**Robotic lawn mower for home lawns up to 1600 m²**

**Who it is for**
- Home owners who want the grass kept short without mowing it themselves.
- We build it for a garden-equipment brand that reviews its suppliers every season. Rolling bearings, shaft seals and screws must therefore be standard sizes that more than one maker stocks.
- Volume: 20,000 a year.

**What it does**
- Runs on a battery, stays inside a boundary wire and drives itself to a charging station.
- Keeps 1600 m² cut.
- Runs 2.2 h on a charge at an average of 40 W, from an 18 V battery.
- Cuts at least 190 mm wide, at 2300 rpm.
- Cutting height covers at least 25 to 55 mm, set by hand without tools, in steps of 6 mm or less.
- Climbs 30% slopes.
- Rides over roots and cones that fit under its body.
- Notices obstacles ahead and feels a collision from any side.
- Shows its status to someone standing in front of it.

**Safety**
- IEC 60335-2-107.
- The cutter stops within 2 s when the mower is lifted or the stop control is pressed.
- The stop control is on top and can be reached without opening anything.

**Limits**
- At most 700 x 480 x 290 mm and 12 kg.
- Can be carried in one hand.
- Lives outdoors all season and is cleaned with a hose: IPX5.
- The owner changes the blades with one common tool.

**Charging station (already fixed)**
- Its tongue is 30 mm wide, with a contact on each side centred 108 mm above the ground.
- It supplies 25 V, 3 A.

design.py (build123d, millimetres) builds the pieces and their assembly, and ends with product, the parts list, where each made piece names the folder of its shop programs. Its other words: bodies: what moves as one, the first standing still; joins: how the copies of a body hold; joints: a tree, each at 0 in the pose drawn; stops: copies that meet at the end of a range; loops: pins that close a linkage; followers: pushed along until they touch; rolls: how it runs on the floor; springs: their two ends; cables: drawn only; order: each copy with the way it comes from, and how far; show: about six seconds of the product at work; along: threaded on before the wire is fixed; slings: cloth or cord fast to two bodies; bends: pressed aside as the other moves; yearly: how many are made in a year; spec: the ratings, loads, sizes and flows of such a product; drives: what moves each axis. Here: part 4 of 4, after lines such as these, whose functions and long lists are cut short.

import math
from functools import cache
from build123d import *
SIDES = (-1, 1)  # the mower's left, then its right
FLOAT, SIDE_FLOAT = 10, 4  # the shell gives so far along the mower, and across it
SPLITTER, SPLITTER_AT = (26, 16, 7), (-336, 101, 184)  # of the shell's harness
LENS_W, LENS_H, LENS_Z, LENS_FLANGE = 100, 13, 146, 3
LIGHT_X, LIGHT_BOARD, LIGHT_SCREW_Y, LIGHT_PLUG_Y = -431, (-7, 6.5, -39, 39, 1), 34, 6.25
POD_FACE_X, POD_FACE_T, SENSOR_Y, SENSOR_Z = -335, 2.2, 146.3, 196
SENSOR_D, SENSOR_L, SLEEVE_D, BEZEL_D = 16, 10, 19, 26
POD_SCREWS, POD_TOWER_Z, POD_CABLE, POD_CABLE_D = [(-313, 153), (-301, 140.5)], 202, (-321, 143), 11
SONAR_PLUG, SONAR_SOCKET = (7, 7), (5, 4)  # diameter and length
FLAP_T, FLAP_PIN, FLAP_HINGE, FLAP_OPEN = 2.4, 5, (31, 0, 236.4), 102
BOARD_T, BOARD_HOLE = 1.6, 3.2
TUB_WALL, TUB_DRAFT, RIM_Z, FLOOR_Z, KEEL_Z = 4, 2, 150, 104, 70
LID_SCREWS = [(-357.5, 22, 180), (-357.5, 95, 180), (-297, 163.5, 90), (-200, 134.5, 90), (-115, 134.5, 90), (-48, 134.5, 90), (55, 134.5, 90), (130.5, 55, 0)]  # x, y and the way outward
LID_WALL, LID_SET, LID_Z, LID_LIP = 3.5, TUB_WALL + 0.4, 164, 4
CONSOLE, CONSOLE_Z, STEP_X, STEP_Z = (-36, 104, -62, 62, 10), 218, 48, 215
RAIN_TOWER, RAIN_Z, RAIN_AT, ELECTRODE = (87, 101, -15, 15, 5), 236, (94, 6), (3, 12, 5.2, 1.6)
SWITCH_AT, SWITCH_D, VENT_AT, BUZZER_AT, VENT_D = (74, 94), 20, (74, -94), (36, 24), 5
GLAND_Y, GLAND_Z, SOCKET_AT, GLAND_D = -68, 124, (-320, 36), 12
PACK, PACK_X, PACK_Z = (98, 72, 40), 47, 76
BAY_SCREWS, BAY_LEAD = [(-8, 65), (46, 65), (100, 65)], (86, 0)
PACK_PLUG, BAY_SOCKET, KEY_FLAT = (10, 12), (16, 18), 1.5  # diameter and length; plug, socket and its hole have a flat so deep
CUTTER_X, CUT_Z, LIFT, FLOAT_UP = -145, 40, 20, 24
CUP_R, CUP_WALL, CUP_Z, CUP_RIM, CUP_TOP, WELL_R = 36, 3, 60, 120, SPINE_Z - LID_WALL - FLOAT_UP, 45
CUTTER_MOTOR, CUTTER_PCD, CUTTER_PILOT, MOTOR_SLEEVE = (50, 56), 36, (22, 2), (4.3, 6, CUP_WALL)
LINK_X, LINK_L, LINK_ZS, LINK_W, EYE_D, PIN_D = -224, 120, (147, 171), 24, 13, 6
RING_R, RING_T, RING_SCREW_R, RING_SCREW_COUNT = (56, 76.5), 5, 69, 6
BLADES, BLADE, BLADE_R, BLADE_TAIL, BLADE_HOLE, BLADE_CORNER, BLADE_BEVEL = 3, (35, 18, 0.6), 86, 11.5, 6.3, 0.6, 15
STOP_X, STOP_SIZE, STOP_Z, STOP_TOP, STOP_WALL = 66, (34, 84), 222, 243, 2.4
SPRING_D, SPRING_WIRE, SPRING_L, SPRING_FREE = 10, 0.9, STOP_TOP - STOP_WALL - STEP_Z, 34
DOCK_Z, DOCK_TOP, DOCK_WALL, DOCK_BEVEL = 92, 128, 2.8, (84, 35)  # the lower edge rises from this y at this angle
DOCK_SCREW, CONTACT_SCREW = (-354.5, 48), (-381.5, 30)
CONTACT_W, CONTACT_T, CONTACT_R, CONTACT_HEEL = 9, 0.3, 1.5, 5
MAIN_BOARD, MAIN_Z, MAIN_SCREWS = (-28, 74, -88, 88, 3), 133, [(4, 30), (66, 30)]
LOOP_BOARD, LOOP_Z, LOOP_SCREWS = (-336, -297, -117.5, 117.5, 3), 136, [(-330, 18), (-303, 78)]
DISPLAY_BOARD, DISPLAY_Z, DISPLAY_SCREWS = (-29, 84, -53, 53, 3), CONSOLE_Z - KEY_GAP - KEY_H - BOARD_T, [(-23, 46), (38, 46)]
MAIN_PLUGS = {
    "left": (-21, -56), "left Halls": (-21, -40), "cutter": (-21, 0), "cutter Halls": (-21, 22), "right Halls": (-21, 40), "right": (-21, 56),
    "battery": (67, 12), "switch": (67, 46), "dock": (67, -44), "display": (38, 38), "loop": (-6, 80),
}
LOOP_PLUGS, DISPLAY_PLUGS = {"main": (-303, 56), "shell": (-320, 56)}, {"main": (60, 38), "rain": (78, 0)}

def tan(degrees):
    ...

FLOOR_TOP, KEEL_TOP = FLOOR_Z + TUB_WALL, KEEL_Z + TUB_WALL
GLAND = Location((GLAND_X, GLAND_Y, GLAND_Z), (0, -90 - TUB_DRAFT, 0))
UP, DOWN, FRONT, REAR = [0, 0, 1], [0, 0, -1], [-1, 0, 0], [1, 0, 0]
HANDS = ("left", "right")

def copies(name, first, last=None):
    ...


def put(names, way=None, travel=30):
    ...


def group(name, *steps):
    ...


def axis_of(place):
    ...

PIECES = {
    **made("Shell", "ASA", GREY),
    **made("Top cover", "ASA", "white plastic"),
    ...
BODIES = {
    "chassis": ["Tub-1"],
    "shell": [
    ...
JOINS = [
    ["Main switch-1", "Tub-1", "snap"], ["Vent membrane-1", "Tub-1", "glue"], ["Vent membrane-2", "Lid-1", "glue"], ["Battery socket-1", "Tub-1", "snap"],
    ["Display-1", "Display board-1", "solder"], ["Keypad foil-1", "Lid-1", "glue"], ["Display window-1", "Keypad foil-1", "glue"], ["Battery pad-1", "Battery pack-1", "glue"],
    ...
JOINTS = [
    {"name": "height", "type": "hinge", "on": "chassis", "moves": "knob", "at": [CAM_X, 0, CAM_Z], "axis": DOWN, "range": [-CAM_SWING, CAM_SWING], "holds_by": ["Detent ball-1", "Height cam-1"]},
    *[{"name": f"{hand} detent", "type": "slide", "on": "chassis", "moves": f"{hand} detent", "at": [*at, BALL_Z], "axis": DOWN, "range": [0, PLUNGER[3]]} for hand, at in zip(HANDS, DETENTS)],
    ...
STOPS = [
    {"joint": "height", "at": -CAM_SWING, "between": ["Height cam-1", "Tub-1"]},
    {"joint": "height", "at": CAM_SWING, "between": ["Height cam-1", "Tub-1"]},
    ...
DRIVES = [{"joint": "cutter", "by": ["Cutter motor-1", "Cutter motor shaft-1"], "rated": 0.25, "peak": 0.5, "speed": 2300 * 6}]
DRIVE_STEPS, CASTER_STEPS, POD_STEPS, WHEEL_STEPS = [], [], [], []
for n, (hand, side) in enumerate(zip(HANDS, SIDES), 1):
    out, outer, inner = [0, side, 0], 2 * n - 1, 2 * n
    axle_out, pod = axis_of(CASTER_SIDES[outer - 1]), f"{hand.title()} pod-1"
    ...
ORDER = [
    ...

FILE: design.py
    group(
        "cutter",
        put("Cutter cup-1"), put("Motor O-ring-1", UP, 120), put(["Cutter motor-1", "Cutter motor shaft-1"], UP, 135), put(copies("Motor sleeve", 1, 4), DOWN), put(copies("Cutter motor screw, thread lock", 1, 4), DOWN),
        put("Disc hub-1", DOWN), put("Hub washer-1", DOWN, 10), put("Hub end screw, thread lock-1", DOWN, 15), put("Hub set screw, thread lock-1", REAR, 45),
        put("@lower link", UP, 50), put("@upper link", UP, 25), put(copies("Link pin", 3, 4), [0, -1, 0], 60), put(copies("Link clip", 3, 4), REAR, 20),
        put("Link bracket-1", FRONT, 45), put(copies("Link pin", 1, 2), [0, -1, 0], 60), put(copies("Link clip", 1, 2), REAR, 25),
    ),
    group("dock", put("Docking block-1"), put(["Left charging contact-1", "Right charging contact-1"], UP, 35), put(copies("Contact screw", 1, 2), UP)),
    group("display", put("Display board-1"), put("Display-1", UP, 10)),
    group("stop key", put("Stop key-1"), put(copies("Stop magnet", 1, 2), DOWN, 10)),
    group(
        "lid",
        put("Lid-1"), put(copies("Rain electrode", 1, 2), UP), put("@display", DOWN, 80), put(copies("Display board screw", 1, 4), DOWN, 80), put("Display window-1", UP), put(["Keypad foil-1", "Vent membrane-2"], UP),
        put("Stop spring-1", UP), put("@stop key", UP), put(copies("Stop washer", 1, 2), UP), put(copies("Stop screw", 1, 2), UP, 35),
        put("Harness socket-1", UP), put("Panel nut-2", DOWN),
    ),
    group("battery", put("Battery pack-1"), put("Battery pad-1", UP, 10)),
    group("door", put("Battery door-1"), put("Door gasket-1", UP, 10)),
    group("disc", put("Cutting disc-1"), put(copies("Blade insert", 1, BLADES), DOWN, 12), put(copies("Blade collar", 1, BLADES), DOWN, 12), put(copies("Blade", 1, BLADES), DOWN, 10), put(copies("Blade screw", 1, BLADES), DOWN, 12)),
    put("Tub-1"), put(copies("Door insert", 1, 6), DOWN, 15), put(["Stem bush-1", "Stem bush-3"], DOWN, 60), put(["Stem bush-2", "Stem bush-4"], UP, 35),
    *[put([f"Detent plunger-{n}", f"Detent ball-{n}"], UP, 50) for n in (1, 2)], put("Vent membrane-1", UP, 85), put("Main switch-1", DOWN), put("Battery socket-1", DOWN, 70),
    put("Cable gland-1", axis_of(GLAND)), {"put": ["Panel nut-1"], "path": [[round(-10 * v, 2) for v in axis_of(GLAND)], [10, 0, 45]]},
    put("Height cam-1", UP, 50), put("@cutter", UP, 180), put(copies("Bracket screw", 1, 4), UP, 70),
    put("Bellows-1", DOWN, 65), put("Bellows band-1", DOWN), put("Bellows ring-1", DOWN, 65), put(copies("Ring screw", 1, RING_SCREW_COUNT), DOWN, 75),
    put("@dock", DOWN, 65), put(copies("Dock screw", 1, 2), DOWN, 55), *DRIVE_STEPS, *CASTER_STEPS,
    put("Main board-1", UP, 40), put(copies("Main board screw", 1, 4), UP), put("Loop board-1", UP, 40), put(copies("Loop board screw", 1, 4), UP),
    put("Lid seal-1", UP, 80), put("@lid", UP, 80), put(copies("Lid screw", 1, 2 * len(LID_SCREWS)), UP, 60),
    put("Cam O-ring-1", UP, 20), put("Height knob-1", UP, 20), put("Knob screw-1", UP), put("Handle-1", UP, 50), put(copies("Handle screw", 1, 4), UP, 50),
    put(copies("Shell post", 1, 4), UP, 50), put(copies("Post sleeve", 1, 4), UP, 50), put(copies("Post screw", 1, 4), UP, 55),
    put("@battery", DOWN, 60), put("Battery strap-1", DOWN, 15), put(copies("Strap screw", 1, 2), DOWN, 20), put("@door", DOWN, 15), put(copies("Door screw", 1, 6), DOWN, 15),
    put("Blade shield-1", DOWN, 70), put(copies("Shield screw", 1, 4), DOWN, 25), put("@disc", DOWN, 15), put(copies("Disc screw, thread lock", 1, 3), DOWN, 15),
    put("Harness plug-1", UP), put("@shell", UP, 200), *WHEEL_STEPS,  # the plug is mated under the raised shell, and its lead then folds into a loop on the lid
]


def cable(d, finish, *runs):
    """A cable through corners, rounded to a radius of 3.5 d. Each run is a body's name and the corners that it carries."""
    corners = [(body, Vector(*p)) for body, *points in runs for p in points]
    ways = [(q - p).normalized() for (_, p), (_, q) in zip(corners, corners[1:])]
    through = [(*corners[0], ways[0])]
    for (body, corner), before, after in zip(corners[1:], ways, ways[1:]):
        reach = max(3.5 * d * tan(before.get_angle(after) / 2), d)
        through += [(body, corner - before * reach, before), (body, corner + after * reach, after)]
    through.append((*corners[-1], ways[-1]))
    return {"d": d, "finish": finish, "through": [[body, [round(v, 1) for v in p], [round(v, 3) for v in way]] for body, p, way in through]}


def into(plugs, name, z, over, pin=0.0):
    """The last two corners of a cable: above a board's plug, and in it."""
    x, y = plugs[name]
    return (x, y + pin, over), (x, y + pin, z)

# Rails: 18 V, 6 A from the pack through its socket, the 10 A fuse and the main switch; on the main board 12 V, 0.1 A for the gate drivers
#   and 5 V, 1 A for the Hall sensors, the loop board, the light strip and the display board; each of the three controllers has its own 3.3 V.
#   The station gives 25 V, 3 A through the two contacts and two diodes side by side to a BQ24650, which charges at 3 A to 21.0 V through a 4 A fuse,
#   between 0 and 45 C. It runs on the station's supply alone, so it also wakes and precharges a pack that has cut off.
# Wheel motors: a DRV8313 bridge each, whose drive current a shunt and its comparator limit to 2.5 A; the controller clears a trip; phase cable on XH, Hall cable on PH.
# Cutter motor: three IR2104 with six MOSFETs, whose drive current a shunt and a comparator limit to 8 A; phase cable on VH, Hall and thermistor cable on PH.
#   The bridges brake by shorting the windings.
# Stop key: two Hall switches on the display board, by its cable to the gates that brake all bridges; the controller then stays stopped until a key starts it.
# Lift switches: both casters down for 0.1 s brake the cutter through the gates; one alone is timed by the loop board's controller, which reports it after half a second.
# Inertial sensor: an LSM6DSO on the main board, whose controller reads it together with the wheel motors' shunts, for a lifted tail and for knocks at the handle and wheels.
# The collision sensor and the wire coils sit on the loop board. The sonars and the light strip hang on its shell harness, whose 5 V has a resistor and a 0.5 A resettable fuse of its own.
IN_MAIN, IN_LOOP, IN_DISPLAY, VH_PITCH = MAIN_Z + BOARD_T + 2, LOOP_Z + BOARD_T + 2, DISPLAY_Z - 2, 3.96
RED_WIRE, BLACK_WIRE, THIN_WIRE, SHEATH = "red plastic", "black plastic", "yellow plastic", "dark grey rubber"
LOOM, MOTOR_TOP = FLOOR_TOP + 9, CUP_Z + CUP_WALL + CUTTER_MOTOR[1]
(SX, SY), HARNESS_Z, ON_LID = SOCKET_AT, LID_Z + 17.5, LID_Z + 3
BRANCH_X, BRANCH_Y, BRANCH_Z = SPLITTER_AT[0] - SPLITTER[0] / 2, SPLITTER_AT[1], SPLITTER_AT[2] - SPLITTER[2] / 2
SERVICE_LOOP = [(SX, SY + 20, HARNESS_Z), (SX, 72, HARNESS_Z), (-250, 72, ON_LID), (-95, 72, ON_LID), (-95, 106, ON_LID), (-250, 106, ON_LID)]  # 480 of lead let the shell be lifted off and set beside the mower
DISPLAY_LEAD = [*into(MAIN_PLUGS, "display", IN_MAIN, 158)[::-1], (42, -45, 158), (54, -45, 182), *into(DISPLAY_PLUGS, "main", IN_DISPLAY, 182)]  # its loop lets the lid be raised and unplugged
CABLES = [
    *[cable(d, wire, ("chassis", (BAY_LEAD[0], 2.5 * k, PACK_Z + PACK[2] + PACK_PLUG[1]), (BAY_LEAD[0], 2.5 * k, 158), *into(MAIN_PLUGS, "battery", IN_MAIN, 158, k * VH_PITCH))) for k, d, wire in ((-1, 2.4, BLACK_WIRE), (0, 1.4, THIN_WIRE), (1, 2.4, RED_WIRE))],
    *[cable(2.4, RED_WIRE, ("chassis", (SWITCH_AT[0] + 4 * k, SWITCH_AT[1], KEEL_Z + 23), (SWITCH_AT[0] + 4 * k, SWITCH_AT[1], 158 + 4 * k), *into(MAIN_PLUGS, "switch", IN_MAIN, 158 + 4 * k, -k * VH_PITCH / 2))) for k in SIDES],
    *[cable(2, wire, ("chassis", *[(x + k, y, z) for x, y, z in DISPLAY_LEAD])) for k, wire in ((-1.3, RED_WIRE), (1.3, SHEATH))],
    cable(3, SHEATH, ("chassis", *into(MAIN_PLUGS, "loop", IN_MAIN, 152)[::-1], (-6, 106, 152), (-52, 103.5, LOOM), (-170, 103.5, LOOM), (-250, 95, LOOM), (-280, 58, 153), *into(LOOP_PLUGS, "main", IN_LOOP, 153))),
    cable(2, SHEATH, ("chassis", (SX, SY, LID_Z - 13), (SX, SY, 142), (-280, SY, 142), (-280, SY + 2, 158), *into(LOOP_PLUGS, "shell", IN_LOOP, 156))),
    cable(4, SHEATH, ("chassis", *SERVICE_LOOP), ("shell", (-300, 106, BRANCH_Z), (BRANCH_X + SPLITTER[0], BRANCH_Y + 3, BRANCH_Z))),
    *[cable(1.4, wire, ("shell", (BRANCH_X, BRANCH_Y + k, BRANCH_Z), (-368, BRANCH_Y - 8 + k, 176), (-395, LIGHT_PLUG_Y, LENS_Z + k), (LIGHT_X + BOARD_T + 2, LIGHT_PLUG_Y, LENS_Z + k))) for k, wire in ((-2, RED_WIRE), (0, BLACK_WIRE), (2, THIN_WIRE))],
]
for hand, side in zip(HANDS, SIDES):
    to_pod = [(-362, BRANCH_Y + 5, BRANCH_Z - 2), (-354, 124, 164)] if side > 0 else [(-360, BRANCH_Y - 5, BRANCH_Z - 1), (-360, 40, 170), (-360, -100, 168)]
    to_cutter, cutter_d = ("cutter Halls", 3) if side > 0 else ("cutter", 4)
    lane, (px, py), (rx, ry), (cx, cy) = 1.1 * side, POD_CABLE, RAIN_AT, CONTACT_SCREW
    CABLES += [
        cable(3.5, SHEATH, ("chassis", (-15.5, 60 * side, 114), (-48, 60 * side, 114), (-48, 60 * side, 154), *into(MAIN_PLUGS, hand, IN_MAIN, 154))),
        cable(3, SHEATH, ("chassis", (-14.5, 52 * side, 114), (-48, 46 * side, 114), (-48, 46 * side, 150), *into(MAIN_PLUGS, f"{hand} Halls", IN_MAIN, 150))),
        cable(
            cutter_d, SHEATH,
            ("carrier", (CUTTER_X - 13, 17 * side, MOTOR_TOP), (CUTTER_X - 13, 17 * side, MOTOR_TOP + 16), (CUTTER_X - 33, 46 * side, MOTOR_TOP + 16)),
            ("chassis", (-182, 96 * side, LOOM + 4), (-155, 96 * side, LOOM), (-50, 96 * side, LOOM), (-38, 90 * side, 154), (-6, 62 * side, 154), *into(MAIN_PLUGS, to_cutter, IN_MAIN, 172)),
        ),
        cable(
            2, RED_WIRE if side > 0 else BLACK_WIRE,
            ("chassis", *into(MAIN_PLUGS, "dock", IN_MAIN, 154 + 2 * side, side * VH_PITCH / 2)[::-1], (50, -104 + lane, 154 + 2 * side), (-10, -104 + lane, 150), (-52, -103.5 + lane, LOOM), (-170, -103.5 + lane, LOOM)),
            ("chassis", (-250 + lane, -95 + lane, LOOM), (-285, GLAND_Y + 2 + lane, GLAND_Z + 2), *[tuple((GLAND * Pos(0, lane, along)).position) for along in (-24, 30)]),
            ("chassis", (-374 + lane, GLAND_Y + lane, 143), (cx + 3, side * (cy + 3) - 12, 143), (cx + 2.5, side * (cy + 3), DOCK_TOP + CONTACT_T)),
        ),
        cable(1.2, THIN_WIRE, ("chassis", (rx, side * ry, RAIN_Z - ELECTRODE[1]), (rx, side * ry, 192), *into(DISPLAY_PLUGS, "rain", IN_DISPLAY, 192, side))),
        cable(
            2.5, SHEATH,
            ("shell", (BRANCH_X, BRANCH_Y + 5 * side, BRANCH_Z), *to_pod, (px - 15, (py - 8) * side, LID_Z + 2.5), (px, py * side, LID_Z + 2.5)),
            ("shell", (POD_FACE_X + SENSOR_L + SONAR_PLUG[1] / 2, SENSOR_Y * side, SENSOR_Z - SONAR_PLUG[0] / 2)),
        ),
    ]

product = {
    "name": "Robotic lawn mower, boundary wire, 1600 m2",
    "yearly": 20000,
    "pieces": PIECES,
    "bodies": BODIES,
    "joins": JOINS,
    "joints": JOINTS,
    "stops": STOPS,
    "loops": [{"between": ["upper link", "carrier"], "at": [LINK_X + LINK_L, 0, LINK_ZS[1]], "axis": [0, 1, 0]}],
    "followers": [  # the cutter's weight keeps the link on the cam, and each ball has its plunger's spring
        {"joint": "cutter float", "between": ["Cutter link-1", "Height cam-1"], "toward": -1},
        *[{"joint": f"{hand} detent", "between": [f"Detent ball-{n}", "Height cam-1"], "toward": -1} for n, hand in enumerate(HANDS, 1)],
    ],
    "springs": [{"copy": "Stop spring-1", "from": ["chassis", [STOP_X, 0, STEP_Z]], "to": ["stop key", [STOP_X, 0, STEP_Z + SPRING_L]]}],
    "bends": [[post, "Shell-1"] for post in copies("Shell post", 1, 4)],  # each post is also buttoned into the shell by its bead
    "slings": [["Bellows-1", "chassis", "carrier"]],  # a rubber boot that folds between tub and cup, and never comes taut
    "drives": DRIVES,
    "rolls": {"along": FRONT, "wheels": [["left wheel", "Tyre-1"], ["right wheel", "Tyre-2"], ["left caster wheel", "Caster half-1", "Caster half-2"], ["right caster wheel", "Caster half-3", "Caster half-4"]]},
    "cables": CABLES,
    "order": ORDER,
    "show": [
        {"move": {"flap": FLAP_OPEN}, "seconds": 0.8},
        {"move": {"flap": 0}, "seconds": 0.6},
        {"move": {"roll": 500, "cutter": 3600}, "seconds": 3, "steady": True},
        {"move": {"shell float": FLOAT}, "seconds": 0.2},
        {"move": {"roll": 300, "shell float": 0, "cutter": 4680}, "seconds": 1},
    ],
    "spec": {"size": [600, 420, 250], "grams": 10600, "volts": 18, "watts": 40, "ip": 45, "run_hours": 2.2, "use": "outdoor", "rpm": 2300},  # the rating is IPX5, with no figure for dust
}
